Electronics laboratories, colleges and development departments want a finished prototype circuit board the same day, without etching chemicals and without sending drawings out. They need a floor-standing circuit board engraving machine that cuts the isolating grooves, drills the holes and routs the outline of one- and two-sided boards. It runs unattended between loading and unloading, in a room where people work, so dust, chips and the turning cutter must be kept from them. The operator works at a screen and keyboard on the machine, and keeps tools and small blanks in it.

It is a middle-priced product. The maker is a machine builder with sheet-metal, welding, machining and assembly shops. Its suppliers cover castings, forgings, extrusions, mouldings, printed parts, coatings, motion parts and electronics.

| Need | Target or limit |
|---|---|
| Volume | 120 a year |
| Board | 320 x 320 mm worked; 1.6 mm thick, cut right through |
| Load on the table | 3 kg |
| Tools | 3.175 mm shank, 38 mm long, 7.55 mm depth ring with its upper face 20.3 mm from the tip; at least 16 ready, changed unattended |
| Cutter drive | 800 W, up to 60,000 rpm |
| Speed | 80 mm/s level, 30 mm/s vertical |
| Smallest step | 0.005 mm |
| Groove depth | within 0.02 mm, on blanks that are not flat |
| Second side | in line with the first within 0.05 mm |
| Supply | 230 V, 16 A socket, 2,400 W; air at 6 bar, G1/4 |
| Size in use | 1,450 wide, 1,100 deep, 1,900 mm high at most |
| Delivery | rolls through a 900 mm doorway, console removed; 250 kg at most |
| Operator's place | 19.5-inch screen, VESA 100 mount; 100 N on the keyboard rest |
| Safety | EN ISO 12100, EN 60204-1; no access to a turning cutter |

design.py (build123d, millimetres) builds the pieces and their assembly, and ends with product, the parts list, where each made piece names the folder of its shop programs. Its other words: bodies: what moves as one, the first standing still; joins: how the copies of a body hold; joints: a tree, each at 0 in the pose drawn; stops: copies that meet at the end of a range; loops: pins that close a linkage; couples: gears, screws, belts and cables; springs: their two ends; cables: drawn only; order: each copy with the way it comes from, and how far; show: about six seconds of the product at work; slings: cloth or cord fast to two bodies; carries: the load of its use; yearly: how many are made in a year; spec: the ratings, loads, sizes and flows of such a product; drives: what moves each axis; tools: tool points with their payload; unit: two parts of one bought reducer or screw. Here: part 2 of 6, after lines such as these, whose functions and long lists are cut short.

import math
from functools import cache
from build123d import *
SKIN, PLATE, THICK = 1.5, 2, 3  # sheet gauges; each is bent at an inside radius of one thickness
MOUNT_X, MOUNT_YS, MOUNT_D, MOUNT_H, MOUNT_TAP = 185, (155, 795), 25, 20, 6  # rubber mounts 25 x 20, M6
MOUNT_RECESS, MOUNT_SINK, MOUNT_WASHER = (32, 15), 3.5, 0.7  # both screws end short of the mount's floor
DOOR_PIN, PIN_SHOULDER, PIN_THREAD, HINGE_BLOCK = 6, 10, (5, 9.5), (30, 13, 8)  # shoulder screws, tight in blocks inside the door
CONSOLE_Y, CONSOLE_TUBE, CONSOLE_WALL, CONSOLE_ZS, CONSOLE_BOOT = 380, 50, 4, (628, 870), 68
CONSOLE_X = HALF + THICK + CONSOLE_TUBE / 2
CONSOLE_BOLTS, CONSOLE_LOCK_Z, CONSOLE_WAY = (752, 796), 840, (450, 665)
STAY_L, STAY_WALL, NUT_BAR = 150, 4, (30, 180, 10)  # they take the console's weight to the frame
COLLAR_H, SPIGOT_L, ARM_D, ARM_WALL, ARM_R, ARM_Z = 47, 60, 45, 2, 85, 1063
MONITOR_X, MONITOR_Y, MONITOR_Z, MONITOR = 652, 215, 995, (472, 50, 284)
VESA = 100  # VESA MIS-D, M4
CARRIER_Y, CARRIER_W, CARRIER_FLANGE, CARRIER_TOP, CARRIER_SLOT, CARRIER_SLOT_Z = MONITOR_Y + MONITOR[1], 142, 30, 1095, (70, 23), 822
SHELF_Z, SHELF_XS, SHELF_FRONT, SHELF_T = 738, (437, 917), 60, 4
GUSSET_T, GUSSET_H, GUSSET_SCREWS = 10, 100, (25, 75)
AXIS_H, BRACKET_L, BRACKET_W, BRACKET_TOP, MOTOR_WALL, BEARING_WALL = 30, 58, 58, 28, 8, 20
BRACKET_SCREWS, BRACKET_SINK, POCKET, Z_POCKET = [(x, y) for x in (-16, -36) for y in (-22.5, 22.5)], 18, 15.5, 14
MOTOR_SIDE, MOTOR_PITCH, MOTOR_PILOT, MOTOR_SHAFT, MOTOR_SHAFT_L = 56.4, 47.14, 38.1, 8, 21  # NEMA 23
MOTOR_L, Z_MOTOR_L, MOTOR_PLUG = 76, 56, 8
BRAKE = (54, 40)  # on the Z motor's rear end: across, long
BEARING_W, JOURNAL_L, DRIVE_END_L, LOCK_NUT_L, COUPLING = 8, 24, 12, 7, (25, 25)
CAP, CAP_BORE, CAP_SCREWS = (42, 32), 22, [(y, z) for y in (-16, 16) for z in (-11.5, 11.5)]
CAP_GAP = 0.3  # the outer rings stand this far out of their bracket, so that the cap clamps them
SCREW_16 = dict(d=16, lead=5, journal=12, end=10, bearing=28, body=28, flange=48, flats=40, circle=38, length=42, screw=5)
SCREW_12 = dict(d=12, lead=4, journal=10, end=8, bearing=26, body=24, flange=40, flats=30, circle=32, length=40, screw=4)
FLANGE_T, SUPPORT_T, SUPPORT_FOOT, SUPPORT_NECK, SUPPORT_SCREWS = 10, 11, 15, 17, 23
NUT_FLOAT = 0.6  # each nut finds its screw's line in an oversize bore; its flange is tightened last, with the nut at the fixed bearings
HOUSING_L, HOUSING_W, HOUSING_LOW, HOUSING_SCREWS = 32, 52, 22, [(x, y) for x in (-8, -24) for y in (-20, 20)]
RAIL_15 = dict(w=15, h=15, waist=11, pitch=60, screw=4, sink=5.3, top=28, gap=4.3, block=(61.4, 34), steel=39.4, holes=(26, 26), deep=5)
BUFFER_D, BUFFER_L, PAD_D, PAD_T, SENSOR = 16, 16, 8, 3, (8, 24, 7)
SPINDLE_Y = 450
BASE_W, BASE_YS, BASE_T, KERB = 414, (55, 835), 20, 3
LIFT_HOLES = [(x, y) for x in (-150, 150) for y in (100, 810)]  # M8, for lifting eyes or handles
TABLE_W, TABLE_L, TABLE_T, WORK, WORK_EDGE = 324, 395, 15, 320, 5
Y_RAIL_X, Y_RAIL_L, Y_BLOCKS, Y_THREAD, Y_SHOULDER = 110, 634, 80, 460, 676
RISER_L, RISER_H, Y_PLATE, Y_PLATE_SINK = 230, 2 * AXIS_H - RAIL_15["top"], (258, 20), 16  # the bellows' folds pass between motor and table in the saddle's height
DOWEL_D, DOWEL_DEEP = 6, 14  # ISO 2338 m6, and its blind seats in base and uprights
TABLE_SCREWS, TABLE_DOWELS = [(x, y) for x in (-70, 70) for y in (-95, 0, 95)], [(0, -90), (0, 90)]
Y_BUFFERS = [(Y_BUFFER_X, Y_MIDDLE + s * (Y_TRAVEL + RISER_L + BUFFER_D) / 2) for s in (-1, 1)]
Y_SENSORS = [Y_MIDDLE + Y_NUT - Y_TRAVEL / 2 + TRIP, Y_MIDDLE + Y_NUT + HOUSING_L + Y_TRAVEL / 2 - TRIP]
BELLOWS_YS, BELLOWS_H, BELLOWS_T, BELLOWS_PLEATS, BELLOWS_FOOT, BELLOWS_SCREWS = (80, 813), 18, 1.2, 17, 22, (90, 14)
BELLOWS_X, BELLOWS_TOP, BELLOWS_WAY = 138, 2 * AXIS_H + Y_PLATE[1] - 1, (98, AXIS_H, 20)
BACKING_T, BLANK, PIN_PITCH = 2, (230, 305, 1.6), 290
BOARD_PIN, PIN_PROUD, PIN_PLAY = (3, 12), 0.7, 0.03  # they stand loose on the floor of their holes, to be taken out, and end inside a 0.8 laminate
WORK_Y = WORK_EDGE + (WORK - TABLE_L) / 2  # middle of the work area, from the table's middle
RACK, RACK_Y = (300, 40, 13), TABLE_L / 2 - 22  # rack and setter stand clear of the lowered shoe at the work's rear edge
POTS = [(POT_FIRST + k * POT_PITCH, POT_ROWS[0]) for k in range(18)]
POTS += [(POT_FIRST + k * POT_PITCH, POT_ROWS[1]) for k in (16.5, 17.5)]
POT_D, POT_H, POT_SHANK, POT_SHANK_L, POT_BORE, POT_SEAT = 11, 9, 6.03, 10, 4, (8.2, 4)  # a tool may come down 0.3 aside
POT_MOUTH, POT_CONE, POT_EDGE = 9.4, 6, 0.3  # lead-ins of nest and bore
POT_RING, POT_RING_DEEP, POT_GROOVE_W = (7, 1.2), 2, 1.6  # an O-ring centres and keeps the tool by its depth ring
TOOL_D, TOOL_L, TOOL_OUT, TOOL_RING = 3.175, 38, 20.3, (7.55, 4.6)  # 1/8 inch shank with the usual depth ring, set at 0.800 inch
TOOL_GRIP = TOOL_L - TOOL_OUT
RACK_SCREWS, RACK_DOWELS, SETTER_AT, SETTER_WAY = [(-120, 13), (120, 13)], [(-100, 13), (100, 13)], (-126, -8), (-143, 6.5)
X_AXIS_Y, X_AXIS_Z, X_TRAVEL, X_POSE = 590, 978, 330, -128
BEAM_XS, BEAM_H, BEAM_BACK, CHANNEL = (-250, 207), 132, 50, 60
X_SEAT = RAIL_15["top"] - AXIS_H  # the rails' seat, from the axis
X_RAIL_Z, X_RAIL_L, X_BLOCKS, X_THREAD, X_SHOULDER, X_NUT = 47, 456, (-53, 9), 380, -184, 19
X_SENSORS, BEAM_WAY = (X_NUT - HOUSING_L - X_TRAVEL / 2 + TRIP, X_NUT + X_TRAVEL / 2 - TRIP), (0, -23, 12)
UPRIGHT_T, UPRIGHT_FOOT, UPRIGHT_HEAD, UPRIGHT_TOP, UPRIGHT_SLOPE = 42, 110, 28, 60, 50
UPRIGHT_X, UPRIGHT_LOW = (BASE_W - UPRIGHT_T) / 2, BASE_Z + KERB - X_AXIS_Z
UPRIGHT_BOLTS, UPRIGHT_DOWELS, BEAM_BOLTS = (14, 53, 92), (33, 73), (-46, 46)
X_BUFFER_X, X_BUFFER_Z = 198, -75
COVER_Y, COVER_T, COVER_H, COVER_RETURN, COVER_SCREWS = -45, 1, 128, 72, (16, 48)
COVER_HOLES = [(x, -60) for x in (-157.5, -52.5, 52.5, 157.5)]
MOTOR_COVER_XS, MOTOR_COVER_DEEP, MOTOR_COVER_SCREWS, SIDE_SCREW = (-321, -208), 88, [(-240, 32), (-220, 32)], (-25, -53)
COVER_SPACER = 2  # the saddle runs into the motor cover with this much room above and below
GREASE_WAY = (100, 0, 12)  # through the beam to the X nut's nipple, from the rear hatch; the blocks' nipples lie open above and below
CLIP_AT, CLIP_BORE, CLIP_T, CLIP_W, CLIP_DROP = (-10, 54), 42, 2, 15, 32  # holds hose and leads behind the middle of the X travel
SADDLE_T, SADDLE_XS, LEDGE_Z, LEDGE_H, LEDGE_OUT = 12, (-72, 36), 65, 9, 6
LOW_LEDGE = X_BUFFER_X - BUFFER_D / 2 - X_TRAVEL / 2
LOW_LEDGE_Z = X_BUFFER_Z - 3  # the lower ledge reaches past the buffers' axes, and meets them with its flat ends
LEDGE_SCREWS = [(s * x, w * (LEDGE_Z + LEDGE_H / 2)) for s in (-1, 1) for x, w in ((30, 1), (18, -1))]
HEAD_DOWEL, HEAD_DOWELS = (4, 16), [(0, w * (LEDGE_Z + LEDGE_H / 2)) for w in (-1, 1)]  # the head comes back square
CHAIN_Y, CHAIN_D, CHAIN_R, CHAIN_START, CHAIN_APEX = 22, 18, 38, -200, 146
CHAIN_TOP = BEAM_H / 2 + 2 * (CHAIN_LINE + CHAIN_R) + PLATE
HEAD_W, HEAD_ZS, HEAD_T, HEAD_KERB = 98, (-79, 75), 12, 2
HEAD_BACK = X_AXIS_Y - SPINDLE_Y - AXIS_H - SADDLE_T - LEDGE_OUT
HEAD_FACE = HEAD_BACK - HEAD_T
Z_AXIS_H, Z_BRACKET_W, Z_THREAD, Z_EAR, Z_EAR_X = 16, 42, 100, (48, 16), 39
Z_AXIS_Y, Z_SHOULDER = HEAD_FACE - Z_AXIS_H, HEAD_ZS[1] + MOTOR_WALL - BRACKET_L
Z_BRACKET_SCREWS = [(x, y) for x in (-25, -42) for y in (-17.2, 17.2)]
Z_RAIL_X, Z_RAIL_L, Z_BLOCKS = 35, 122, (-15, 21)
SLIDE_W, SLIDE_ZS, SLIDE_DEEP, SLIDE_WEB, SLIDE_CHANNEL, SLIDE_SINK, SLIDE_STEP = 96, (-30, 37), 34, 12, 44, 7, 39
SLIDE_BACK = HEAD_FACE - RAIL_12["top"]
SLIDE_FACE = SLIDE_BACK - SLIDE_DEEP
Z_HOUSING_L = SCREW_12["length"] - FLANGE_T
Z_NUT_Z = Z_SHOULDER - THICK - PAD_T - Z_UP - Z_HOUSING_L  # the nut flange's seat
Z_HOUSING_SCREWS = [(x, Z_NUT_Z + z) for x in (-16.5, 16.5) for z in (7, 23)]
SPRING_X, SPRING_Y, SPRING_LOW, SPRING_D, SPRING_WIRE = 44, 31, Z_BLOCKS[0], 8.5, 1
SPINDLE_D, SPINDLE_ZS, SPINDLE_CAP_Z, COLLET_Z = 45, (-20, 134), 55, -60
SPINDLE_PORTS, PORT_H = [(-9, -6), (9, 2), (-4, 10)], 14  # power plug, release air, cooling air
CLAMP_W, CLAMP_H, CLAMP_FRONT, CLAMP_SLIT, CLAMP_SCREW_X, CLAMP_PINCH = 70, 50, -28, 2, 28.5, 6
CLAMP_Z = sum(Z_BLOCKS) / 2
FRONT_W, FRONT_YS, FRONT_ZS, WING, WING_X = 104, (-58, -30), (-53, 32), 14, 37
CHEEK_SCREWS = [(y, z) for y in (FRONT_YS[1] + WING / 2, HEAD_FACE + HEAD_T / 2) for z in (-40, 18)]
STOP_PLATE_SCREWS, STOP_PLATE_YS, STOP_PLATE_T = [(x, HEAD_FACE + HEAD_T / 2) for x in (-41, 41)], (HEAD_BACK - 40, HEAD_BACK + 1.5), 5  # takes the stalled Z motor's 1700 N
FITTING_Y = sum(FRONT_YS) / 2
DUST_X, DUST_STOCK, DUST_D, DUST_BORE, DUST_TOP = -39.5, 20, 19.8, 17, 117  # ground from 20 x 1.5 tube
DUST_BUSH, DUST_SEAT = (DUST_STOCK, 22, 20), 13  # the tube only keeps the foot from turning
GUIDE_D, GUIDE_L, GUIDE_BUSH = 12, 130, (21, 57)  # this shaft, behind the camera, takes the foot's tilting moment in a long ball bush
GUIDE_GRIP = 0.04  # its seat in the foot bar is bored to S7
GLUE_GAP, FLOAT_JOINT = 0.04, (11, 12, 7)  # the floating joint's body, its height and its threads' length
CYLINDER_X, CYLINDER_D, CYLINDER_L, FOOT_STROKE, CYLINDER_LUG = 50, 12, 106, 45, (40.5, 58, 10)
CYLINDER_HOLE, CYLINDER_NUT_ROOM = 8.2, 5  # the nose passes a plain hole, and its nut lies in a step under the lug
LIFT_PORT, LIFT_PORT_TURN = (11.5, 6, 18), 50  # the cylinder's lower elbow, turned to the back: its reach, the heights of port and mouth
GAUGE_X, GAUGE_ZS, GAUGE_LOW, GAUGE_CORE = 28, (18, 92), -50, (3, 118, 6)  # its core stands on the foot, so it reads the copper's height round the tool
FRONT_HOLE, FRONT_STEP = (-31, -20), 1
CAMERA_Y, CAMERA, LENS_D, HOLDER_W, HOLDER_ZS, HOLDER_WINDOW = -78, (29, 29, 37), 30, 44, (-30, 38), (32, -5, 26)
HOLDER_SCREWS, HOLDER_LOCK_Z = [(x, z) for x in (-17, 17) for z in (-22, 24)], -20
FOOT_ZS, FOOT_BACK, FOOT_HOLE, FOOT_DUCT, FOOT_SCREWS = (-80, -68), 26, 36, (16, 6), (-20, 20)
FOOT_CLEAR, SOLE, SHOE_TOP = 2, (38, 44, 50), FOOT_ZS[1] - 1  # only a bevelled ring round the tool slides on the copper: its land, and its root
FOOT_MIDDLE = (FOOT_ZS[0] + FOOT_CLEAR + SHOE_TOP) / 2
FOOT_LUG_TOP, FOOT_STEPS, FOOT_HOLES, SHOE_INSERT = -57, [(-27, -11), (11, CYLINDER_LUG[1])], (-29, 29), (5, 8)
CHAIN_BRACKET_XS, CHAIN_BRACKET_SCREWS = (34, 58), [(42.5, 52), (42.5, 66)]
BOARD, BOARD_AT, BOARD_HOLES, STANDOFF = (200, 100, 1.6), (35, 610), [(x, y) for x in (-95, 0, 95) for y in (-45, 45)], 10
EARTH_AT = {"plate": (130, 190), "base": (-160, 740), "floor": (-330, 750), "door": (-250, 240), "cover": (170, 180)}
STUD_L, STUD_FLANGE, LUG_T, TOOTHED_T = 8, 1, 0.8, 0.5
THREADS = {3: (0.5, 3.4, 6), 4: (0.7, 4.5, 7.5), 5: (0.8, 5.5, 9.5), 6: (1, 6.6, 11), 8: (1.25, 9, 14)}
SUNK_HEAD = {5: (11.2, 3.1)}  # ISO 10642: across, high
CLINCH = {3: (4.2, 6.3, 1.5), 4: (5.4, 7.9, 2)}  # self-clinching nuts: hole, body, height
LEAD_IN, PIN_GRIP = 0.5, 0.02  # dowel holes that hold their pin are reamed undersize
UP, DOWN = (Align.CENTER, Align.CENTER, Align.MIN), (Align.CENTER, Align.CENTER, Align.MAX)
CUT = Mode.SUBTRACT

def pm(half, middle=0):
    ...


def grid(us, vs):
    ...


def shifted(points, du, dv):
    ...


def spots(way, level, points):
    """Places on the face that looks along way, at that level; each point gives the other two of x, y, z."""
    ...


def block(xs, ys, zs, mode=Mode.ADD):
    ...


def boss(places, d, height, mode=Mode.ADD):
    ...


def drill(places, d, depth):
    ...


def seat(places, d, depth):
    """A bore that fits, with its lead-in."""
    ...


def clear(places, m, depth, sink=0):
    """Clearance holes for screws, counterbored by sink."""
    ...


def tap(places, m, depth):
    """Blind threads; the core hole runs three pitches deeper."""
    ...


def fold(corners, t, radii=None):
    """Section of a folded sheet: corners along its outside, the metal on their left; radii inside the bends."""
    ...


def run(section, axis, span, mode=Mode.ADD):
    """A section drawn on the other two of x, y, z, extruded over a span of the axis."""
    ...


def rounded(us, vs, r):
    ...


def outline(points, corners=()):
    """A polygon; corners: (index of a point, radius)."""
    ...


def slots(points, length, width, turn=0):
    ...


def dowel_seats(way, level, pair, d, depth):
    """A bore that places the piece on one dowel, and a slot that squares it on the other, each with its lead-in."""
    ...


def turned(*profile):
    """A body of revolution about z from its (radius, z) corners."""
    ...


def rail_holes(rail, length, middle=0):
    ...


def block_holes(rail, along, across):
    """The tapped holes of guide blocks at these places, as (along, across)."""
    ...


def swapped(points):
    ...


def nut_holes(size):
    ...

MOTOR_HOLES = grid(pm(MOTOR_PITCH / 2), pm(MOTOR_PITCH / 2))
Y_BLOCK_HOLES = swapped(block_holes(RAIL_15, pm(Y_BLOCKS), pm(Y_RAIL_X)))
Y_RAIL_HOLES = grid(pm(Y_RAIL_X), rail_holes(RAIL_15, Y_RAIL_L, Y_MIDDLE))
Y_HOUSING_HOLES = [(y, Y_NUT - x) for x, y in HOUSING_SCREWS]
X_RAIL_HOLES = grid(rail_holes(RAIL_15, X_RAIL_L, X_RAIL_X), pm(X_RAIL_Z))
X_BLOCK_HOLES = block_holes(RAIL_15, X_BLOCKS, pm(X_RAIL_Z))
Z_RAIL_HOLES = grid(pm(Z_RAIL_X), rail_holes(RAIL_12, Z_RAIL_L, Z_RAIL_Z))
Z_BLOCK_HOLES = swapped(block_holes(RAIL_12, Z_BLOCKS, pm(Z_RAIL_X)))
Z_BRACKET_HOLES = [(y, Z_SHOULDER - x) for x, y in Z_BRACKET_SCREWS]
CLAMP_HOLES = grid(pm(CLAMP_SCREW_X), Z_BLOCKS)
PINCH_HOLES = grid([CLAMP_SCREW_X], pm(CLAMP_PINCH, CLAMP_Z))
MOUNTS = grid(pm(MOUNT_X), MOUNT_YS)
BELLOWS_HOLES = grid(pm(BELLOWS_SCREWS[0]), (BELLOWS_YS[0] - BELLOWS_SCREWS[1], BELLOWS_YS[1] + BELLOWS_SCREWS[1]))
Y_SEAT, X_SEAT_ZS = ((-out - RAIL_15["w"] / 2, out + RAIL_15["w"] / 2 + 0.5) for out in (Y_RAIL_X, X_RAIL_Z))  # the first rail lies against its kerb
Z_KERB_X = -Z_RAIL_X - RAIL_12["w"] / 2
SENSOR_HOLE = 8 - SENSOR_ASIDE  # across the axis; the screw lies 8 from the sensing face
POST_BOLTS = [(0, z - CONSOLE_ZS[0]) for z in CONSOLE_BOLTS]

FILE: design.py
def make_console_post():
    with BuildPart() as post:
        with BuildSketch():
            RectangleRounded(CONSOLE_TUBE, CONSOLE_TUBE, 2 * CONSOLE_WALL)
            RectangleRounded(CONSOLE_TUBE - 2 * CONSOLE_WALL, CONSOLE_TUBE - 2 * CONSOLE_WALL, CONSOLE_WALL, mode=CUT)
        extrude(amount=CONSOLE_ZS[1] - CONSOLE_ZS[0])
        clear(spots("-x", -CONSOLE_TUBE / 2, POST_BOLTS), 8, CONSOLE_WALL)
        clear(spots("+y", CONSOLE_TUBE / 2, [(0, CONSOLE_LOCK_Z - CONSOLE_ZS[0])]), 8, CONSOLE_WALL)
    return post.part


def make_nut_bar():
    with BuildPart() as bar:
        run(rounded(pm(NUT_BAR[0] / 2), (0, NUT_BAR[1]), 5), "x", (0, NUT_BAR[2]))
        drill(spots("-x", 0, POST_BOLTS), 8, NUT_BAR[2])
    return bar.part


def make_console_spacer():
    with BuildPart() as spacer:
        run(rounded(pm(CONSOLE_TUBE / 2 - 4), (CONSOLE_BOOT + 2, CONSOLE_ZS[1] - CONSOLE_ZS[0]), 3), "x", (0, THICK))
        clear(spots("-x", 0, POST_BOLTS), 8, THICK)
    return spacer.part


SPIGOT_D, PIVOT_BORE = CONSOLE_TUBE - 2 * CONSOLE_WALL - 0.4, 16


def make_console_pivot():
    r, collar, bore = SPIGOT_D / 2, CONSOLE_TUBE / 2, PIVOT_BORE / 2
    with BuildPart() as pivot:
        turned((bore, -SPIGOT_L), (r - 1, -SPIGOT_L), (r, 1 - SPIGOT_L), (r, 0), (collar, 0), (collar, COLLAR_H - 1), (collar - 1, COLLAR_H), (bore, COLLAR_H))
        drill(spots("+y", r, [(0, CONSOLE_LOCK_Z - CONSOLE_ZS[1])]), 8, r)  # one screw keeps the arm from turning or lifting
    return pivot.part


ARM_RISE, ARM_REACH, ARM_FORWARD = ARM_Z - CONSOLE_ZS[1] - COLLAR_H, MONITOR_X - CONSOLE_X, CONSOLE_Y - CARRIER_Y - THICK


def make_console_arm():
    with BuildPart() as arm:
        with BuildLine() as path:
            FilletPolyline((0, 0, 0), (0, 0, ARM_RISE), (ARM_REACH, 0, ARM_RISE), (ARM_REACH, -ARM_FORWARD, ARM_RISE), radius=ARM_R)
        with BuildSketch():
            Circle(ARM_D / 2)
            Circle(ARM_D / 2 - ARM_WALL, mode=CUT)
        sweep(path=path.line)
    return arm.part


def make_monitor_carrier():
    w = CARRIER_W / 2
    with BuildPart() as carrier:
        run(fold([(-w, CARRIER_FLANGE), (-w, 0), (w, 0), (w, CARRIER_FLANGE)], THICK), "z", (2, CARRIER_TOP - SHELF_Z))
        run(slots([(0, CARRIER_SLOT_Z - SHELF_Z)], *CARRIER_SLOT), "y", (0, THICK), CUT)
        clear(spots("-y", 0, grid(pm(VESA / 2), pm(VESA / 2, MONITOR_Z - SHELF_Z))), 4, THICK)
        for way, x in (("-x", -w), ("+x", w)):
            clear(spots(way, x, grid([CARRIER_FLANGE - 10], GUSSET_SCREWS)), 5, THICK)
    return carrier.part


def make_shelf_gusset():
    with BuildPart() as gusset:
        run(outline([(-40, 0), (CARRIER_FLANGE, 0), (CARRIER_FLANGE, GUSSET_H), (0, GUSSET_H)], [(2, 8), (3, 8)]), "x", pm(GUSSET_T / 2))
        drill(spots("+x", GUSSET_T / 2, grid([CARRIER_FLANGE - 10], GUSSET_SCREWS)), 5.5, GUSSET_T)
    return gusset.part


def make_keyboard_shelf():
    with BuildPart() as shelf:
        run(rounded(shifted([SHELF_XS], -MONITOR_X, -MONITOR_X)[0], (SHELF_FRONT - CARRIER_Y, CARRIER_FLANGE + 8), 15), "z", (-SHELF_T, 0))
    return shelf.part


# ================================================================ ball screw drives
def coupling_pocket(half):
    return rounded((MOTOR_WALL - BRACKET_L, -BEARING_WALL), pm(half), 5.5)


def bracket_bores(size, pocket):
    """Bearing seat, motor pilot, the cap's screws, and the coupling's pocket, open at the top."""
    seat(spots("+x", -CAP_GAP, [(0, 0)]), size["bearing"], 2 * BEARING_W - CAP_GAP)
    drill(spots("+x", 0, [(0, 0)]), size["bearing"] - 4, BEARING_WALL + 1)
    seat(spots("-x", -BRACKET_L, [(0, 0)]), MOTOR_PILOT + 0.1, 2.5)
    drill(spots("-x", -BRACKET_L, [(0, 0)]), COUPLING[0] + 2, MOTOR_WALL + 6)
    run(coupling_pocket(pocket), "z", (-pocket, BRACKET_TOP), CUT)
    tap(spots("+x", -CAP_GAP, CAP_SCREWS), 3, 6.5)


def make_motor_bracket():
    with BuildPart() as bracket:
        block((-BRACKET_L, -CAP_GAP), pm(BRACKET_W / 2), (-AXIS_H, BRACKET_TOP))
        bracket_bores(SCREW_16, POCKET)
        tap(spots("-x", -BRACKET_L, MOTOR_HOLES), 5, 9)
        clear(spots("+z", BRACKET_TOP, BRACKET_SCREWS), 5, AXIS_H + BRACKET_TOP, BRACKET_SINK)
    return bracket.part


def make_z_bracket():
    flange, w, ear = (-BRACKET_L, MOTOR_WALL - BRACKET_L), BRACKET_W / 2, BRACKET_TOP - Z_EAR[1]
    with BuildPart() as bracket:
        block((flange[1], -CAP_GAP), pm(Z_BRACKET_W / 2), pm(Z_AXIS_H))
        run(outline([(-w, -BRACKET_TOP), (w, -BRACKET_TOP), (w, ear), (Z_EAR[0], ear), (Z_EAR[0], BRACKET_TOP), (-Z_EAR[0], BRACKET_TOP), (-Z_EAR[0], ear), (-w, ear)],
                    [(2, 8.5), (7, 8.5)]), "x", flange)
        bracket_bores(SCREW_12, Z_POCKET)
        drill(spots("-x", -BRACKET_L, MOTOR_HOLES), 5, MOTOR_WALL)
        drill(spots("-x", -BRACKET_L, [(-Z_EAR_X, ear + Z_EAR[1] / 2)]), 8, MOTOR_WALL)  # M8 x 1 home sensor
        tap(spots("+z", BRACKET_TOP, [(sum(flange) / 2, SPRING_X)]), 3, 7)
        tap(spots("-z", -Z_AXIS_H, Z_BRACKET_SCREWS), 4, 10)
    return bracket.part


def make_bearing_cap():
    with BuildPart() as cap:
        run(rounded(pm(CAP[0] / 2), pm(CAP[1] / 2), 3), "x", (0, THICK))
        drill(spots("-x", 0, [(0, 0)]), CAP_BORE, THICK)
        clear(spots("-x", 0, CAP_SCREWS), 3, THICK)
    return cap.part


def make_end_support():
    w, neck, step = BRACKET_W / 2, SUPPORT_NECK, SUPPORT_FOOT - AXIS_H
    with BuildPart() as support:
        run(outline([(-w, -AXIS_H), (w, -AXIS_H), (w, step), (neck, step), (neck, neck), (-neck, neck), (-neck, step), (-w, step)], [(4, 5), (5, 5)]), "x", (0, SUPPORT_T))
        seat(spots("-x", 0, [(0, 0)]), 26, SUPPORT_T)  # 6000 bearing, free to slide
        clear(spots("+z", step, grid([SUPPORT_T / 2], pm(SUPPORT_SCREWS))), 5, SUPPORT_FOOT)
    return support.part


def make_nut_housing():
    with BuildPart() as housing:
        block((-HOUSING_L, 0), pm(HOUSING_W / 2), (-HOUSING_LOW, AXIS_H))
        seat(spots("+x", 0, [(0, 0)]), SCREW_16["body"] + NUT_FLOAT, HOUSING_L)
        tap(spots("+x", 0, nut_holes(SCREW_16)), 5, 10)
        tap(spots("+z", AXIS_H, HOUSING_SCREWS), 5, 12)
    return housing.part


def make_z_nut_housing():
    front = SLIDE_FACE + SLIDE_WEB - Z_AXIS_Y
    with BuildPart() as housing:
        block(pm(Z_BRACKET_W / 2), (front, SCREW_12["flats"] / 2), (0, Z_HOUSING_L))
        seat(spots("-z", 0, [(0, 0)]), SCREW_12["body"] + NUT_FLOAT, Z_HOUSING_L)
        tap(spots("-z", 0, nut_holes(SCREW_12)), 4, 8)
        tap(spots("-y", front, shifted(Z_HOUSING_SCREWS, 0, -Z_NUT_Z)), 4, 9.5)
    return housing.part


# ================================================================ base and table
def make_base():
    with BuildPart() as base:
        run(rounded(pm(BASE_W / 2), BASE_YS, 8), "z", (-BASE_T, KERB))
        block(Y_SEAT, BASE_YS, (0, KERB), CUT)
        tap(spots("+z", 0, Y_RAIL_HOLES), 4, 12)
        tap(spots("+z", 0, [(y, Y_SHOULDER - x) for x, y in BRACKET_SCREWS] + grid(pm(SUPPORT_SCREWS), [Y_SHOULDER - Y_THREAD - SUPPORT_T / 2])), 5, 12)
        drill(spots("+z", 0, Y_BUFFERS), 8, BASE_T)
        drill(spots("+z", KERB, LIFT_HOLES), 8, BASE_T + KERB)
        tap(spots("+z", 0, BELLOWS_HOLES), 4, 12)
        tap(spots("+z", 0, grid([SENSOR_HOLE], Y_SENSORS)), 3, 8)
        tap(spots("+z", KERB, [EARTH_AT["base"]]), 4, 9)
        clear(spots("+z", KERB, MOUNTS), 6, BASE_T + KERB, MOUNT_SINK)
        drill(spots("-z", -BASE_T, MOUNTS), *MOUNT_RECESS)
        clear(spots("-z", -BASE_T, grid(pm(UPRIGHT_X), [X_AXIS_Y + y for y in UPRIGHT_BOLTS])), 8, BASE_T + KERB, 9)
        seat(spots("+z", KERB, grid(pm(UPRIGHT_X), [X_AXIS_Y + y for y in UPRIGHT_DOWELS])), DOWEL_D - PIN_GRIP, DOWEL_DEEP)
    return base.part


def make_riser():
    with BuildPart() as riser:
        block(pm(RAIL_15["block"][1] / 2), pm(RISER_L / 2), (0, RISER_H))
        clear(spots("+z", RISER_H, swapped(block_holes(RAIL_15, pm(Y_BLOCKS), [0]))), 4, RISER_H)
    return riser.part


def make_table_saddle():
    with BuildPart() as saddle:
        block(pm(Y_PLATE[0] / 2), pm(RISER_L / 2), (0, Y_PLATE[1]))
        clear(spots("+z", Y_PLATE[1], Y_BLOCK_HOLES), 4, Y_PLATE[1], Y_PLATE_SINK)
        clear(spots("+z", Y_PLATE[1], Y_HOUSING_HOLES), 5, Y_PLATE[1], Y_PLATE_SINK)
        drill(spots("+z", Y_PLATE[1], TABLE_SCREWS), 5, Y_PLATE[1])
        seat(spots("+z", Y_PLATE[1], TABLE_DOWELS), DOWEL_D - PIN_GRIP, Y_PLATE[1])
    return saddle.part


def make_table():
    with BuildPart() as table:
        run(rounded(pm(TABLE_W / 2), pm(TABLE_L / 2), 5), "z", (-TABLE_T, 0))
        clear(spots("+z", 0, TABLE_SCREWS), 5, TABLE_T, 7)
        seat(spots("+z", 0, grid([0], pm(PIN_PITCH / 2, WORK_Y))), BOARD_PIN[0] + PIN_PLAY, BOARD_PIN[1] - BACKING_T - PIN_PROUD)
        dowel_seats("+z", 0, TABLE_DOWELS, DOWEL_D, TABLE_T)
        seat(spots("+z", 0, shifted(RACK_DOWELS, 0, RACK_Y)), DOWEL_D - PIN_GRIP, TABLE_T)
        drill(spots("+z", 0, shifted(RACK_SCREWS, 0, RACK_Y)), 5, TABLE_T)
        drill(spots("+z", 0, shifted([SETTER_WAY], 0, RACK_Y)), 6.6, TABLE_T)
    return table.part


def make_backing_sheet():
    with BuildPart() as sheet:
        run(rounded(pm(WORK / 2), pm(WORK / 2), 3), "z", (0, BACKING_T))
        drill(spots("-z", 0, grid([0], pm(PIN_PITCH / 2))), 3.1, BACKING_T)
    return sheet.part


def make_tool_rack():
    with BuildPart() as rack:
        run(rounded(pm(RACK[0] / 2), pm(RACK[1] / 2), 2), "z", (0, RACK[2]))
        seat(spots("+z", RACK[2], POTS), 6, RACK[2])
        dowel_seats("+z", RACK[2], RACK_DOWELS, DOWEL_D, RACK[2])
        clear(spots("+z", RACK[2], RACK_SCREWS), 5, RACK[2], 6)
        drill(spots("+z", RACK[2], [SETTER_AT]), 8, RACK[2])
        drill(spots("+z", RACK[2], [SETTER_WAY]), 6.6, RACK[2])
    return rack.part


def make_tool_pot():
    r, shank, bore, nest, floor = POT_D / 2, POT_SHANK / 2, POT_BORE / 2, POT_SEAT[0] / 2, POT_H - POT_SEAT[1]
    with BuildPart() as pot:
        turned((bore, -POT_SHANK_L), (shank - LEAD_IN, -POT_SHANK_L), (shank, LEAD_IN - POT_SHANK_L), (shank, 0), (r, 0), (r, POT_H - POT_EDGE), (r - POT_EDGE, POT_H),
               (POT_MOUTH / 2, POT_H), (nest, POT_H - POT_MOUTH / 2 + nest), (nest, floor), (POT_CONE / 2, floor), (bore, floor - POT_CONE / 2 + bore))
        rod(POT_RING[0] + 2 * POT_RING[1], pm(POT_GROOVE_W / 2, POT_H - POT_RING_DEEP), CUT)
    return pot.part


def make_bellows_plate():
    with BuildPart() as plate:
        run(fold([(-BELLOWS_FOOT, 0), (0, 0), (0, BELLOWS_TOP)], PLATE), "x", pm(Y_SEAT[1] - 1))
        block(pm(BELLOWS_X), (-PLATE, 0), (2 * KERB + PLATE, BELLOWS_TOP))
        drill(spots("+y", 0, [(-BELLOWS_WAY[0], BELLOWS_WAY[1])]), BELLOWS_WAY[2], PLATE)  # the rear one passes the leads of motor and sensors
        clear(spots("-z", 0, grid(pm(BELLOWS_SCREWS[0]), [-BELLOWS_SCREWS[1]])), 4, PLATE)
    return plate.part


# ================================================================ bridge
def make_upright():
    ledge, back = -BEAM_H / 2, BEAM_BACK + UPRIGHT_HEAD
    with BuildPart() as upright:
        run(outline([(X_SEAT, UPRIGHT_LOW), (X_SEAT + UPRIGHT_FOOT, UPRIGHT_LOW), (X_SEAT + UPRIGHT_FOOT, ledge - UPRIGHT_SLOPE), (back, ledge), (back, UPRIGHT_TOP),
                     (BEAM_BACK, UPRIGHT_TOP), (BEAM_BACK, ledge), (X_SEAT, ledge)], [(2, 20), (3, 20)]), "x", pm(UPRIGHT_T / 2))
        tap(spots("-z", UPRIGHT_LOW, grid([0], UPRIGHT_BOLTS)), 8, 18)
        dowel_seats("-z", UPRIGHT_LOW, grid([0], UPRIGHT_DOWELS), DOWEL_D, DOWEL_DEEP)
        clear(spots("+y", back, grid([0], BEAM_BOLTS)), 8, UPRIGHT_HEAD)
        tap(spots("-y", X_SEAT, grid(pm(X_BUFFER_X - UPRIGHT_X), [X_BUFFER_Z])), 8, 16)
    return upright.part

def make_beam():
    with BuildPart() as beam:
        block(BEAM_XS, (X_SEAT - KERB, BEAM_BACK), pm(BEAM_H / 2))
        block(BEAM_XS, (X_SEAT - KERB, X_SEAT), X_SEAT_ZS, CUT)
        block(BEAM_XS, (X_SEAT, AXIS_H), pm(CHANNEL / 2), CUT)
        tap(spots("-y", X_SEAT, X_RAIL_HOLES), 4, 12)
        tap(spots("-y", AXIS_H, shifted(BRACKET_SCREWS, X_SHOULDER, 0) + grid([X_SHOULDER + X_THREAD + SUPPORT_T / 2], pm(SUPPORT_SCREWS))), 5, 12)
        tap(spots("-y", AXIS_H, grid(X_SENSORS, [-SENSOR_HOLE])), 3, 8)
        drill(spots("-y", AXIS_H, [BEAM_WAY[:2]]), BEAM_WAY[2], BEAM_BACK - AXIS_H)
        drill(spots("-y", AXIS_H, [GREASE_WAY[:2]]), GREASE_WAY[2], BEAM_BACK - AXIS_H)
        tap(spots("+y", BEAM_BACK, grid(pm(UPRIGHT_X), BEAM_BOLTS)), 8, 18)
        tap(spots("+y", BEAM_BACK, [CLIP_AT]), 5, 11)
        tap(spots("-z", -BEAM_H / 2, MOTOR_COVER_SCREWS), 4, 8)
        tap(spots("+z", BEAM_H / 2, MOTOR_COVER_SCREWS + grid((CHAIN_START + 6, CHAIN_START + 18), [CHAIN_Y])), 4, 8)
        for way, x in zip(("-x", "+x"), BEAM_XS):
            tap(spots(way, x, grid([COVER_SCREWS[0]], pm(COVER_SCREWS[1]))), 4, 8)
    return beam.part


def make_beam_cover():
    left, right, back = BEAM_XS[0] - COVER_T, BEAM_XS[1] + COVER_T, COVER_Y + COVER_RETURN
    with BuildPart() as cover:
        run(fold([(left, back), (left, COVER_Y), (right, COVER_Y), (right, back)], COVER_T), "z", pm(COVER_H / 2))
        block((left, left + COVER_T), (-MOTOR_SIDE / 2 - 3, back), pm(MOTOR_SIDE / 2 + 3), CUT)
        drill(spots("-y", COVER_Y, COVER_HOLES), 4.5, COVER_T)
        for way, x in (("-x", left), ("+x", right)):
            clear(spots(way, x, grid([COVER_SCREWS[0]], pm(COVER_SCREWS[1]))), 4, COVER_T)
    return cover.part


def make_motor_cover():
    (left, right), h, front, inset = MOTOR_COVER_XS, BEAM_H / 2 + COVER_SPACER + SKIN, COVER_Y - SKIN, 2 * SKIN + 0.5
    back = front + MOTOR_COVER_DEEP
    with BuildPart() as cover:
        run(fold([(back, h), (front, h), (front, -h), (back, -h)], SKIN), "x", (left + inset, right))
        run(fold([(left, back), (left, front), (right, front)], SKIN), "z", pm(h - inset))
        clear(spots("+z", h, MOTOR_COVER_SCREWS), 4, 2 * h)
        clear(spots("-x", left, [SIDE_SCREW]), 4, SKIN)
    return cover.part


def make_saddle():
    face, h, edge = -AXIS_H - SADDLE_T, BEAM_H / 2, LEDGE_Z + LEDGE_H
    (left, right) = SADDLE_XS
    with BuildPart() as saddle:
        run(outline([(left, -h), (-LOW_LEDGE, -h), (-LOW_LEDGE, LOW_LEDGE_Z), (LOW_LEDGE, LOW_LEDGE_Z), (LOW_LEDGE, -h), (right, -h), (right, edge), (-right, edge), (-right, h), (left, h)],
                    [(1, 4.5), (4, 4.5), (8, 4.5)]), "y", (face - LEDGE_OUT, -AXIS_H))
        block(SADDLE_XS, (face - LEDGE_OUT, face), pm(LEDGE_Z), CUT)  # the beam cover passes here
        block((left, -right), (face - LEDGE_OUT, face), pm(edge), CUT)
        for xs in ((left, -LOW_LEDGE), (LOW_LEDGE, right)):
            block(xs, (face - LEDGE_OUT, face), (LOW_LEDGE_Z, 0), CUT)
        clear(spots("-y", face, X_BLOCK_HOLES), 4, SADDLE_T, 4.5)
        clear(spots("-y", face, shifted(HOUSING_SCREWS, X_NUT, 0)), 5, SADDLE_T, 5.5)
        tap(spots("-y", face - LEDGE_OUT, LEDGE_SCREWS), 4, 11)
        seat(spots("-y", face - LEDGE_OUT, HEAD_DOWELS), HEAD_DOWEL[0] - PIN_GRIP, 10)
    return saddle.part


# ================================================================ head
def make_head_plate():
    with BuildPart() as plate:
        block(pm(HEAD_W / 2), (HEAD_FACE, HEAD_BACK), HEAD_ZS)
        block((-HEAD_W / 2, Z_KERB_X), (HEAD_FACE - HEAD_KERB, HEAD_FACE), HEAD_ZS)  # the left rail lies against this kerb
        drill(spots("-y", HEAD_FACE, Z_RAIL_HOLES + CHAIN_BRACKET_SCREWS), 3, HEAD_T)
        clear(spots("-y", HEAD_FACE, LEDGE_SCREWS), 4, HEAD_T, 4.5)
        clear(spots("+y", HEAD_BACK, Z_BRACKET_HOLES), 4, HEAD_T, 4.5)
        for way, x in zip(("-x", "+x"), pm(HEAD_W / 2)):
            tap(spots(way, x, CHEEK_SCREWS[2:]), 4, 7)
        dowel_seats("+y", HEAD_BACK, HEAD_DOWELS[::-1], HEAD_DOWEL[0], HEAD_T)
        tap(spots("-z", HEAD_ZS[0], STOP_PLATE_SCREWS), 5, 13)
    return plate.part


def make_stop_plate():
    """Its screws are countersunk, since the tools in the rack pass under it."""
    with BuildPart() as plate:
        run(rounded(pm(HEAD_W / 2), STOP_PLATE_YS, 3), "z", (-STOP_PLATE_T, 0))
        with Locations(*spots("-z", -STOP_PLATE_T, STOP_PLATE_SCREWS)):
            CounterSinkHole(THREADS[5][1] / 2, SUNK_HEAD[5][0] / 2, counter_sink_angle=90)
    return plate.part


def make_z_slide():
    with BuildPart() as slide:
        block(pm(SLIDE_W / 2), (SLIDE_FACE, SLIDE_BACK), SLIDE_ZS)
        block(pm(SLIDE_CHANNEL / 2), (SLIDE_FACE + SLIDE_WEB, SLIDE_BACK), SLIDE_ZS, CUT)
        clear(spots("-y", SLIDE_FACE, [p for p in Z_BLOCK_HOLES if abs(p[0]) < Z_RAIL_X]), 3, SLIDE_DEEP, SLIDE_SINK)
        clear(spots("-y", SLIDE_FACE, [p for p in Z_BLOCK_HOLES if abs(p[0]) > Z_RAIL_X]), 3, SLIDE_DEEP)
        for xs in ((-SLIDE_W / 2, -SLIDE_STEP), (SLIDE_STEP, SLIDE_W / 2)):
            block(xs, (SLIDE_FACE, SLIDE_FACE + SLIDE_SINK), SLIDE_ZS, CUT)
        clear(spots("-y", SLIDE_FACE, Z_HOUSING_SCREWS), 4, SLIDE_WEB, 4.5)
        tap(spots("-y", SLIDE_FACE, CLAMP_HOLES), 5, 12)
        tap(spots("-y", SLIDE_FACE + SLIDE_SINK, [(SPRING_X, SPRING_LOW)]), 3, 7)
    return slide.part


def make_spindle_clamp():
    with BuildPart() as clamp:
        run(outline([(-CLAMP_W / 2, CLAMP_FRONT), (CLAMP_W / 2, CLAMP_FRONT), (CLAMP_W / 2, SLIDE_FACE), (-CLAMP_W / 2, SLIDE_FACE)]), "z", pm(CLAMP_H / 2, CLAMP_Z))
        seat(spots("+z", CLAMP_Z + CLAMP_H / 2, [(0, 0)]), SPINDLE_D, CLAMP_H)
        clear(spots("-y", CLAMP_FRONT, CLAMP_HOLES), 5, SLIDE_FACE - CLAMP_FRONT, 45)
        clear(spots("-y", CLAMP_FRONT, PINCH_HOLES), 5, -CLAMP_FRONT, 14)
        tap(spots("-y", 0, PINCH_HOLES), 5, 14)
        block((0, CLAMP_W / 2), pm(CLAMP_SLIT / 2), pm(CLAMP_H / 2, CLAMP_Z), CUT)
    return clamp.part


def make_head_cheek():
    with BuildPart() as cheek:
        run(rounded((FRONT_YS[1], HEAD_BACK), FRONT_ZS, 3), "x", pm(THICK / 2))
        clear(spots("+x", THICK / 2, CHEEK_SCREWS), 4, THICK)
    return cheek.part


CYLINDER_ROOM = (FRONT_YS[0], FRONT_YS[1] - 6)


def cylinder_room():
    return rounded((CYLINDER_LUG[0], CYLINDER_LUG[1] + 5), (FRONT_ZS[0] + CYLINDER_LUG[2], FRONT_ZS[1] + 5), 3.5)


def make_head_front():
    (front, back), (low, top), w, inner = FRONT_YS, FRONT_ZS, FRONT_W / 2, HEAD_W / 2
    with BuildPart() as piece:
        block((-w, CYLINDER_LUG[1]), FRONT_YS, FRONT_ZS)
        for xs in ((-inner, -WING_X), (WING_X, inner)):
            block(xs, (back, back + WING), FRONT_ZS)
        run(cylinder_room(), "y", CYLINDER_ROOM, CUT)
        block((w, CYLINDER_LUG[1]), FRONT_YS, (low + CYLINDER_LUG[2], top), CUT)
        block(CYLINDER_LUG[:2], (front, back + WING), (low, low + CYLINDER_NUT_ROOM), CUT)
        seat(spots("+z", top, [(DUST_X, FITTING_Y)]), DUST_D + 0.6, top - low)
        seat(spots("-z", low, [(DUST_X, FITTING_Y)]), *DUST_BUSH[1:])
        drill(spots("+z", top, [(0, FITTING_Y)]), GUIDE_D + 2, top - low)
        seat(spots("-z", low, [(0, FITTING_Y)]), GUIDE_BUSH[0] + GLUE_GAP, GUIDE_BUSH[1])
        block((-w, CYLINDER_LUG[1]), (front, front + FRONT_STEP), (low, HOLDER_ZS[0]), CUT)
        drill(spots("-y", front, [FRONT_HOLE]), 3, 4)
        drill(spots("+z", top, [(GAUGE_X, FITTING_Y)]), 12, 15)  # M12 x 1 height sensor
        drill(spots("+z", top, [(GAUGE_X, FITTING_Y)]), 11, top - low)
        drill(spots("-z", low, [(CYLINDER_X, FITTING_Y)]), CYLINDER_HOLE, CYLINDER_LUG[2])
        clear(spots("+y", back, HOLDER_SCREWS), 4, back - front, 5)
        for way, x in zip(("-x", "+x"), pm(inner)):
            drill(spots(way, x, CHEEK_SCREWS[:2]), 4, inner - WING_X)
    return piece.part


HOLDER_FRONT = 2 * CAMERA_Y - FRONT_YS[0]
WINDOW_YS = (HOLDER_FRONT, CAMERA_Y - 2)


def focus_window():
    return rounded(pm(HOLDER_WINDOW[0] / 2), HOLDER_WINDOW[1:], 3.5)


def make_camera_holder():
    front, (low, top) = HOLDER_FRONT, HOLDER_ZS
    with BuildPart() as holder:
        block(pm(HOLDER_W / 2), (front, FRONT_YS[0]), HOLDER_ZS)
        chamfer(holder.edges().filter_by(Axis.Z).group_by(Axis.Y)[0], 3)
        seat(spots("+z", top, [(0, CAMERA_Y)]), LENS_D + 0.2, top - low)
        run(focus_window(), "y", WINDOW_YS, CUT)
        tap(spots("+y", FRONT_YS[0], HOLDER_SCREWS), 4, 8)
        drill(spots("+x", HOLDER_W / 2, [(CAMERA_Y, HOLDER_LOCK_Z)]), 4, HOLDER_W / 2)
    return holder.part


DUCT_YS, DUST_LOW = (FITTING_Y - FOOT_DUCT[0] / 2, FRONT_YS[1]), FOOT_LUG_TOP - DUST_SEAT


def bar_duct():
    return rounded(pm(FOOT_DUCT[0] / 2, DUST_X), pm(FOOT_DUCT[1] / 2, FOOT_MIDDLE), 2.8)


def make_foot_bar():
    (low, top), (front, back) = (FOOT_ZS[0] + FOOT_CLEAR, FOOT_ZS[1]), FRONT_YS
    with BuildPart() as bar:
        run(outline([(-FRONT_W / 2, front), (CYLINDER_LUG[1], front), (CYLINDER_LUG[1], back), (-FRONT_W / 2, back)], [(0, 4), (1, 4), (2, 4)]), "z", (low, FOOT_LUG_TOP))
        for xs in FOOT_STEPS:
            block(xs, FRONT_YS, (top, FOOT_LUG_TOP), CUT)
        seat(spots("+z", FOOT_LUG_TOP, [(DUST_X, FITTING_Y)]), DUST_D + GLUE_GAP, DUST_SEAT)
        drill(spots("+z", FOOT_LUG_TOP, [(DUST_X, FITTING_Y)]), FOOT_DUCT[0] - 2, FOOT_LUG_TOP - FOOT_MIDDLE)
        run(bar_duct(), "y", DUCT_YS, CUT)
        seat(spots("+z", FOOT_LUG_TOP, [(0, FITTING_Y)]), GUIDE_D - GUIDE_GRIP, FOOT_LUG_TOP - low)
        drill(spots("+z", top, [(GAUGE_X, FITTING_Y)]), GAUGE_CORE[0], top - low)
        drill(spots("+z", top, [(CYLINDER_X, FITTING_Y)]), 4, top - low)
        clear(spots("-y", front, grid(FOOT_SCREWS, [FOOT_MIDDLE])), 4, back - front)
        drill(spots("-y", front, grid(FOOT_HOLES, [FOOT_MIDDLE])), 3, 4)
        with Locations(*spots("-y", front + 4, grid(FOOT_HOLES, [FOOT_MIDDLE]))):
            Cone(0, 1.5, 0.9, align=DOWN, mode=CUT)  # the drill's point
    return bar.part


def make_dust_shoe():
    """Its duct is closed from the ring round the tool to the bar, so it draws at the cutter beyond the board's edge too. It is screwed tight while its sole lies on the table."""
    low, front, half, under = FOOT_ZS[0], FRONT_YS[1], FOOT_DUCT[0] / 2, FOOT_ZS[0] + FOOT_CLEAR
    with BuildPart() as shoe:
        run(outline([(-FRONT_W / 2, front), (FOOT_BACK + 2, front), (FOOT_BACK + 2, FOOT_BACK), (-FRONT_W / 2, FOOT_BACK)], [(2, 20), (3, 20)]), "z", (under, SHOE_TOP))
        turned((FOOT_HOLE / 2, under), (FOOT_HOLE / 2, low + 1), (SOLE[0] / 2, low), (SOLE[1] / 2, low), (SOLE[2] / 2, under))
        drill(spots("+z", SHOE_TOP, [(0, 0)]), FOOT_HOLE, SHOE_TOP - under)
        run(outline([(DUST_X - half, front), (DUST_X + half, front), (DUST_X + half, -half), (0, -half), (0, half), (DUST_X - half, half)], [(2, 4), (5, 20)]),
            "z", pm(FOOT_DUCT[1] / 2, FOOT_MIDDLE), CUT)
        drill(spots("-y", front, grid(FOOT_SCREWS, [FOOT_MIDDLE])), SHOE_INSERT[0], SHOE_INSERT[1] + 1.5)
    return shoe.part


def make_dust_tube():
    with BuildPart() as tube:
        with BuildSketch():
            Circle(DUST_D / 2)
            Circle(DUST_BORE / 2, mode=CUT)
        extrude(amount=DUST_TOP - DUST_LOW)
    return tube.part


CHAIN_REACH = X_AXIS_Y + CHAIN_Y - SPINDLE_Y


def make_chain_bracket():
    face = HEAD_FACE - PLATE
    with BuildPart() as bracket:
        run(fold([(CHAIN_REACH + 16, CHAIN_TOP), (face, CHAIN_TOP), (face, CHAIN_BRACKET_SCREWS[0][1] - 7)], PLATE), "x", CHAIN_BRACKET_XS)
        clear(spots("-y", face, CHAIN_BRACKET_SCREWS), 3, PLATE)
        clear(spots("+z", CHAIN_TOP, grid(pm(6, sum(CHAIN_BRACKET_XS) / 2), [CHAIN_REACH])), 4, PLATE)
    return bracket.part


# ================================================================ bought: fasteners and bearings
def hexagon(flats, span, mode=Mode.ADD):
    with BuildSketch() as shape:
        RegularPolygon(flats / 2, 6, major_radius=False)
    run(shape.sketch, "z", span, mode)


def rod(d, span, mode=Mode.ADD):
    boss([Pos(0, 0, span[0])], d, span[1] - span[0], mode)


@cache
def make_cap_screw(m, length):  # ISO 4762
    head, key = {3: (5.5, 2.5), 4: (7, 3), 5: (8.5, 4), 6: (10, 5), 8: (13, 6)}[m]
    with BuildPart() as screw:
        turned((0, -length), (0.38 * m, -length), (m / 2, 0.12 * m - length), (m / 2, 0), (head / 2, 0), (head / 2, 0.9 * m), (head / 2 - 0.1 * m, m), (0, m))
        hexagon(key, (0.45 * m, m), CUT)
    return screw.part


@cache
def make_button_screw(m, length):  # ISO 7380
    r, h, key = 0.95 * m, 0.55 * m, {3: 2, 4: 2.5, 5: 3}[m]
    with BuildPart() as screw:
        with BuildSketch(Plane.XZ):
            with BuildLine():
                Polyline((0.4 * m, h), (0, h), (0, -length), (0.38 * m, -length), (m / 2, 0.12 * m - length), (m / 2, 0), (r, 0), (r, 0.15 * h))
                RadiusArc((r, 0.15 * h), (0.4 * m, h), -1.1 * m)
            make_face()
        revolve(axis=Axis.Z)
        hexagon(key, (0.4 * h, h), CUT)
    return screw.part


@cache
def make_sunk_screw(m, length):  # ISO 10642
    head, high = SUNK_HEAD[m]
    with BuildPart() as screw:
        turned((0, -length), (0.38 * m, -length), (m / 2, 0.12 * m - length), (m / 2, -high), (head / 2, 0), (0, 0))
        hexagon(0.6 * m, (-0.4 * m, 0), CUT)
    return screw.part


def make_shoulder_screw():  # ISO 7379; the shoulder's end lies on z = 0
    m, length = PIN_THREAD
    with BuildPart() as screw:
        turned((0, -length), (0.38 * m, -length), (m / 2, 0.12 * m - length), (m / 2, 0), (DOOR_PIN / 2, 0), (DOOR_PIN / 2, PIN_SHOULDER), (5, PIN_SHOULDER), (5, PIN_SHOULDER + 4.5), (0, PIN_SHOULDER + 4.5))
        hexagon(3, (PIN_SHOULDER + 2, PIN_SHOULDER + 4.5), CUT)
    return screw.part


def make_shoe_insert():
    with BuildPart() as insert:
        rod(SHOE_INSERT[0], (-SHOE_INSERT[1], 0))
        rod(4, (-SHOE_INSERT[1], 0), CUT)
    return insert.part


def make_pot_ring():
    with BuildPart() as ring:
        Torus(sum(POT_RING) / 2, POT_RING[1] / 2)
    return ring.part


@cache
def make_set_screw(m, length):  # ISO 4026
    with BuildPart() as screw:
        turned((0, -length), (0.33 * m, -length), (m / 2, 0.17 * m - length), (m / 2, 0), (0, 0))
        hexagon(m / 2, (-0.4 * length, 0), CUT)
    return screw.part


@cache
def make_nut(m, flats, high):
    with BuildPart() as nut:
        hexagon(flats, (0, high))
        rod(m, (0, high), CUT)
    return nut.part


@cache
def make_ring(bore, outside, high):
    with BuildPart() as ring:
        rod(outside, (0, high))
        rod(bore, (0, high), CUT)
    return ring.part


@cache
def make_pin(d, length):
    with BuildPart() as pin:
        rod(d, (0, length))
        chamfer(pin.edges().filter_by(GeomType.CIRCLE), 0.1 * d)
    return pin.part


@cache
def make_clinch_nut(m):
    shank, body, high = CLINCH[m]
    with BuildPart() as nut:
        turned((m / 2, -0.9), (shank / 2, -0.9), (shank / 2, 0), (body / 2, 0), (body / 2, high), (m / 2, high))
    return nut.part


def make_earth_stud():  # ISO 13918 PT, M4
    with BuildPart() as stud:
        rod(5.5, (0, STUD_FLANGE))
        rod(4, (0, STUD_L))
    return stud.part


def make_standoff():  # M3, stud and tapped hole
    with BuildPart() as standoff:
        hexagon(5.5, (0, STANDOFF))
        rod(3, (-6, 0))
        rod(3, (STANDOFF - 6, STANDOFF), CUT)
    return standoff.part


def make_rubber_mount():
    with BuildPart() as mount:
        rod(MOUNT_D, (0, MOUNT_H))
        rod(6, (0, MOUNT_TAP), CUT)
        rod(6, (MOUNT_H - MOUNT_TAP, MOUNT_H), CUT)
    return mount.part


# ================================================================ bought: drives (along z; shoulder or flange on z = 0) and guides (rails along x)
@cache
def make_motor(length):
    side = MOTOR_SIDE / 2
    with BuildPart() as motor:
        block(pm(side), pm(side), (-length, 0))
        chamfer(motor.edges().filter_by(Axis.Z), 2)
        for x, y in MOTOR_HOLES:
            block(pm(6, x * 1.05), pm(6, y * 1.05), (-length, -5), CUT)
        for z in (-5.5, 14 - length):  # seams between caps and stator
            block(pm(side), pm(side), (z, z + 0.5), CUT)
            rod(MOTOR_SIDE - 4, (z, z + 0.5))
        block((side, side + MOTOR_PLUG), pm(8), (2 - length, 12 - length))  # keyed socket
        rod(MOTOR_PILOT, (0, 1.6))
        drill(spots("+z", 0, MOTOR_HOLES), 5.1, 5)
        rod(MOTOR_SHAFT + 0.1, (-20, 1.6), CUT)
    return motor.part


def make_motor_shaft():
    with BuildPart() as shaft:
        rod(MOTOR_SHAFT, (-19.9, MOTOR_SHAFT_L))
        block(pm(4), (3.5, 4), (6, MOTOR_SHAFT_L), CUT)
    return shaft.part


def make_motor_brake():
    with BuildPart() as brake:
        rod(BRAKE[0], (-BRAKE[1], 0))
    return brake.part


def make_ball_screw(size, thread, floating=True):
    with BuildPart() as screw:
        rod(size["d"], (0, thread))
        rod(size["journal"], (-JOURNAL_L, 0))
        rod(size["end"], (-JOURNAL_L - DRIVE_END_L, -JOURNAL_L))
        if floating:
            turned((0, thread), (5, thread), (5, thread + BEARING_W), (4.8, thread + BEARING_W), (4.8, thread + BEARING_W + 1.1), (5, thread + BEARING_W + 1.1),
                   (5, thread + SUPPORT_T), (0, thread + SUPPORT_T))  # DIN 471 groove
    return screw.part


def make_ball_nut(size):
    with BuildPart() as nut:
        rod(size["flange"], (0, FLANGE_T))
        block(pm(size["flats"] / 2), pm(size["flange"]), (0, FLANGE_T), Mode.INTERSECT)
        rod(size["body"], (FLANGE_T - size["length"], 0))
        rod(size["d"], pm(size["length"]), CUT)
        drill(spots("+z", FLANGE_T, nut_holes(size)), THREADS[size["screw"]][1], FLANGE_T)
        drill(spots("+z", FLANGE_T, nut_holes(size)), THREADS[size["screw"]][2] - 0.3, 5)
        if size is SCREW_16:  # flush grease nipples on a flat and on the face
            boss([*spots("+x", size["flats"] / 2, [(0, FLANGE_T / 2)]), *spots("+z", FLANGE_T, [(0, size["circle"] / 2)])], 6, 1)
    return nut.part


def make_lock_nut(size):
    with BuildPart() as nut:
        r, bore = size["journal"] / 2 + 4, size["journal"] / 2
        turned((bore, 0), (bore + 2.2, 0), (bore + 2.2, 1), (r, 1), (r, LOCK_NUT_L), (bore, LOCK_NUT_L))
        with PolarLocations(r, 4):
            Box(3, 3, 2 * LOCK_NUT_L, mode=CUT)
    return nut.part


def make_coupling(size):
    d, length = COUPLING
    with BuildPart() as coupling:
        rod(d, (0, length))
        for z in (9, length - 10):  # between hubs and spider
            rod(d, (z, z + 1), CUT)
            rod(d - 4, (z, z + 1))
        rod(size["end"], (0, DRIVE_END_L - 0.5), CUT)
        rod(MOTOR_SHAFT, (DRIVE_END_L - 0.5, length), CUT)
        block(pm(4), (3.5, 4), (DRIVE_END_L - 0.5, length))
        for z in (4.5, length - 4.5):  # clamp screws
            drill(spots("+y", d / 2, [(8.5, z)]), 5.8, 9)
    return coupling.part


def rail_section(rail, play):
    w, n, h = rail["w"] / 2 + play, rail["waist"] / 2 + play, rail["h"]
    half = [(w, -play), (w, 0.45 * h), (n, 0.58 * h), (n, 0.68 * h), (w, 0.8 * h), (w, h + play)]
    return outline(half + [(-y, z) for y, z in half[::-1]])


def make_rail(rail, length):
    with BuildPart() as bar:
        run(rail_section(rail, 0), "x", pm(length / 2))
        clear(spots("+z", rail["h"], grid(rail_holes(rail, length), [0])), rail["screw"], rail["h"], rail["sink"])
    return bar.part


def make_guide_block(rail):
    length, width = rail["block"]
    with BuildPart() as guide:
        block(pm(rail["steel"] / 2), pm(width / 2), (rail["gap"], rail["top"]))
        block(pm(length / 2), pm(width / 2 - 0.5), (rail["gap"], rail["top"] - 1))  # end caps and wipers
        run(rail_section(rail, 0.05), "x", pm(length / 2), CUT)
        drill(spots("+z", rail["top"], block_holes(rail, [0], [0])), rail["screw"], rail["deep"])
        if rail is RAIL_15:  # a flush grease nipple on one end cap, on the side away from the screw
            boss(spots("+y", width / 2 - 0.5, [(length / 2 - 5, rail["top"] - 8)]), 5, 2)
    return guide.part


def make_flat_sensor():
    with BuildPart() as sensor:
        block(pm(SENSOR[0] / 2), (-SENSOR[1] + 6, 6), (0, SENSOR[2]))
        clear(spots("+z", SENSOR[2], [(0, 0)]), 3, SENSOR[2], 3.5)
    return sensor.part


def make_barrel(d, length, collar=None):
    """A threaded sensor, its face on z = 0."""
    with BuildPart() as barrel:
        rod(d, (0, length))
        if collar:
            rod(collar[0], collar[1])
    return barrel.part


def make_bellows(length):
    """A pleated tunnel over screw and rails."""
    def arch_section(sunk, t):
        w, top, foot = BELLOWS_X - sunk, BELLOWS_TOP - sunk, KERB
        return outline([(-w, foot), (-w, top), (w, top), (w, foot), (w - t, foot), (w - t, top - t), (t - w, top - t), (t - w, foot)])

    pitch, folds = (length - 2) / (2 * BELLOWS_PLEATS), [arch_section(sunk, BELLOWS_T) for sunk in (BELLOWS_H - BELLOWS_T, 0)]
    with BuildPart() as bellows:
        loft([Plane.XZ.offset(-1 - k * pitch) * folds[k % 2] for k in range(2 * BELLOWS_PLEATS + 1)], ruled=True)
        for y in (0, length - 1):  # end frames
            run(arch_section(0, BELLOWS_H), "y", (y, y + 1))
    return bellows.part


# ================================================================ bought: head
def make_spindle():
    r, (low, top) = SPINDLE_D / 2, SPINDLE_ZS
    with BuildPart() as spindle:
        turned((8.05, COLLET_Z + 22), (14, COLLET_Z + 22), (16, COLLET_Z + 24), (16, low), (r, low), (r, SPINDLE_CAP_Z), (r - 4, SPINDLE_CAP_Z), (r - 4, top - 4), (0, top - 4),
               (0, 0), (8.05, 0))
        boss(spots("+z", top - 4, SPINDLE_PORTS), 11, 4 + PORT_H)
    return spindle.part


def make_spindle_cap():
    r, top = SPINDLE_D / 2, SPINDLE_ZS[1]
    with BuildPart() as cap:
        turned((0, top - 4), (r - 4, top - 4), (r - 4, SPINDLE_CAP_Z), (r, SPINDLE_CAP_Z), (r, top - 2), (r - 2, top), (0, top))
        drill(spots("+z", top, SPINDLE_PORTS), 11, 4)
    return cap.part


def make_spindle_shaft():
    with BuildPart() as shaft:
        turned((TOOL_D / 2, COLLET_Z), (6, COLLET_Z), (8, COLLET_Z + 4), (8, -0.1), (0, -0.1), (0, COLLET_Z + TOOL_GRIP), (TOOL_D / 2, COLLET_Z + TOOL_GRIP))
    return shaft.part


def make_tool():
    """An engraving cutter with its depth ring; the ring's top lies on z = 0."""
    r, (ring, high), tip = TOOL_D / 2, TOOL_RING, -TOOL_OUT
    with BuildPart() as tool:
        turned((0, tip), (0.1, tip), (r, tip + 6), (r, -high), (ring / 2 - 0.3, -high), (ring / 2, 0.3 - high), (ring / 2, 0), (r, 0), (r, TOOL_GRIP - 0.4), (r - 0.4, TOOL_GRIP), (0, TOOL_GRIP))
    return tool.part


def make_tool_setter():
    with BuildPart() as setter:
        turned((0, -10), (4, -10), (4, 0), (12, 0), (12, 6), (6, 6), (6, POT_H), (0, POT_H))
    return setter.part


def make_blank():
    with BuildPart() as blank:
        block(pm(BLANK[0] / 2), pm(BLANK[1] / 2), (0, BLANK[2]))
        drill(spots("-z", 0, grid([0], pm(PIN_PITCH / 2))), 3.05, BLANK[2])
    return blank.part


def make_camera():
    with BuildPart() as camera:
        run(rounded(pm(CAMERA[0] / 2), pm(CAMERA[1] / 2), 2), "z", (0, CAMERA[2]))
        drill(spots("-y", -CAMERA[1] / 2, [(-6, 20)]), 3, 3)
    return camera.part


LENS_RING, LENS_HOOD = (-30, -25), (-108, -96, -46)


def make_lens():
    with BuildPart() as lens:
        rod(LENS_D, (LENS_RING[1], 0))
        rod(LENS_D - 4, (LENS_HOOD[1], LENS_RING[1]))
        rod(LENS_D, (LENS_HOOD[2], LENS_RING[0]))
        rod(LENS_D, LENS_HOOD[:2])  # ring light
        rod(16, (LENS_HOOD[0], LENS_HOOD[0] + 6), CUT)
    return lens.part


def make_cylinder():
    nose = CYLINDER_LUG[2]
    with BuildPart() as cylinder:
        turned((2.05, -nose), (4, -nose), (4, 0), (CYLINDER_D / 2, 0), (CYLINDER_D / 2, CYLINDER_L - 12), (7, CYLINDER_L - 12), (7, CYLINDER_L), (0, CYLINDER_L),
               (0, 25 + FOOT_STROKE), (5.05, 25 + FOOT_STROKE), (5.05, 20), (2.05, 20))
        out, port, mouth = LIFT_PORT
        boss(spots("+x", CYLINDER_D / 2 - 1, [(0, port)]), 6, out - CYLINDER_D / 2 + 1)
        boss(spots("+z", port - 4, [(out, 0)]), 8, mouth - port + 4)
    return cylinder.part


ROD_END = FOOT_ZS[1] + FLOAT_JOINT[1] - FRONT_ZS[0] - CYLINDER_LUG[2]


def make_cylinder_rod():
    with BuildPart() as piston:
        rod(4, (ROD_END - FLOAT_JOINT[2], 20 + FOOT_STROKE))
        rod(10, (20 + FOOT_STROKE, 25 + FOOT_STROKE))
        hexagon(7, (ROD_END, ROD_END + 2.2))
    return piston.part


def make_floating_joint():
    d, high, thread = FLOAT_JOINT
    with BuildPart() as joint:
        rod(4, (-thread, 0))
        hexagon(7, (0, 2))
        rod(d, (2, high))
        rod(4, (high - thread - 1, high), CUT)
    return joint.part
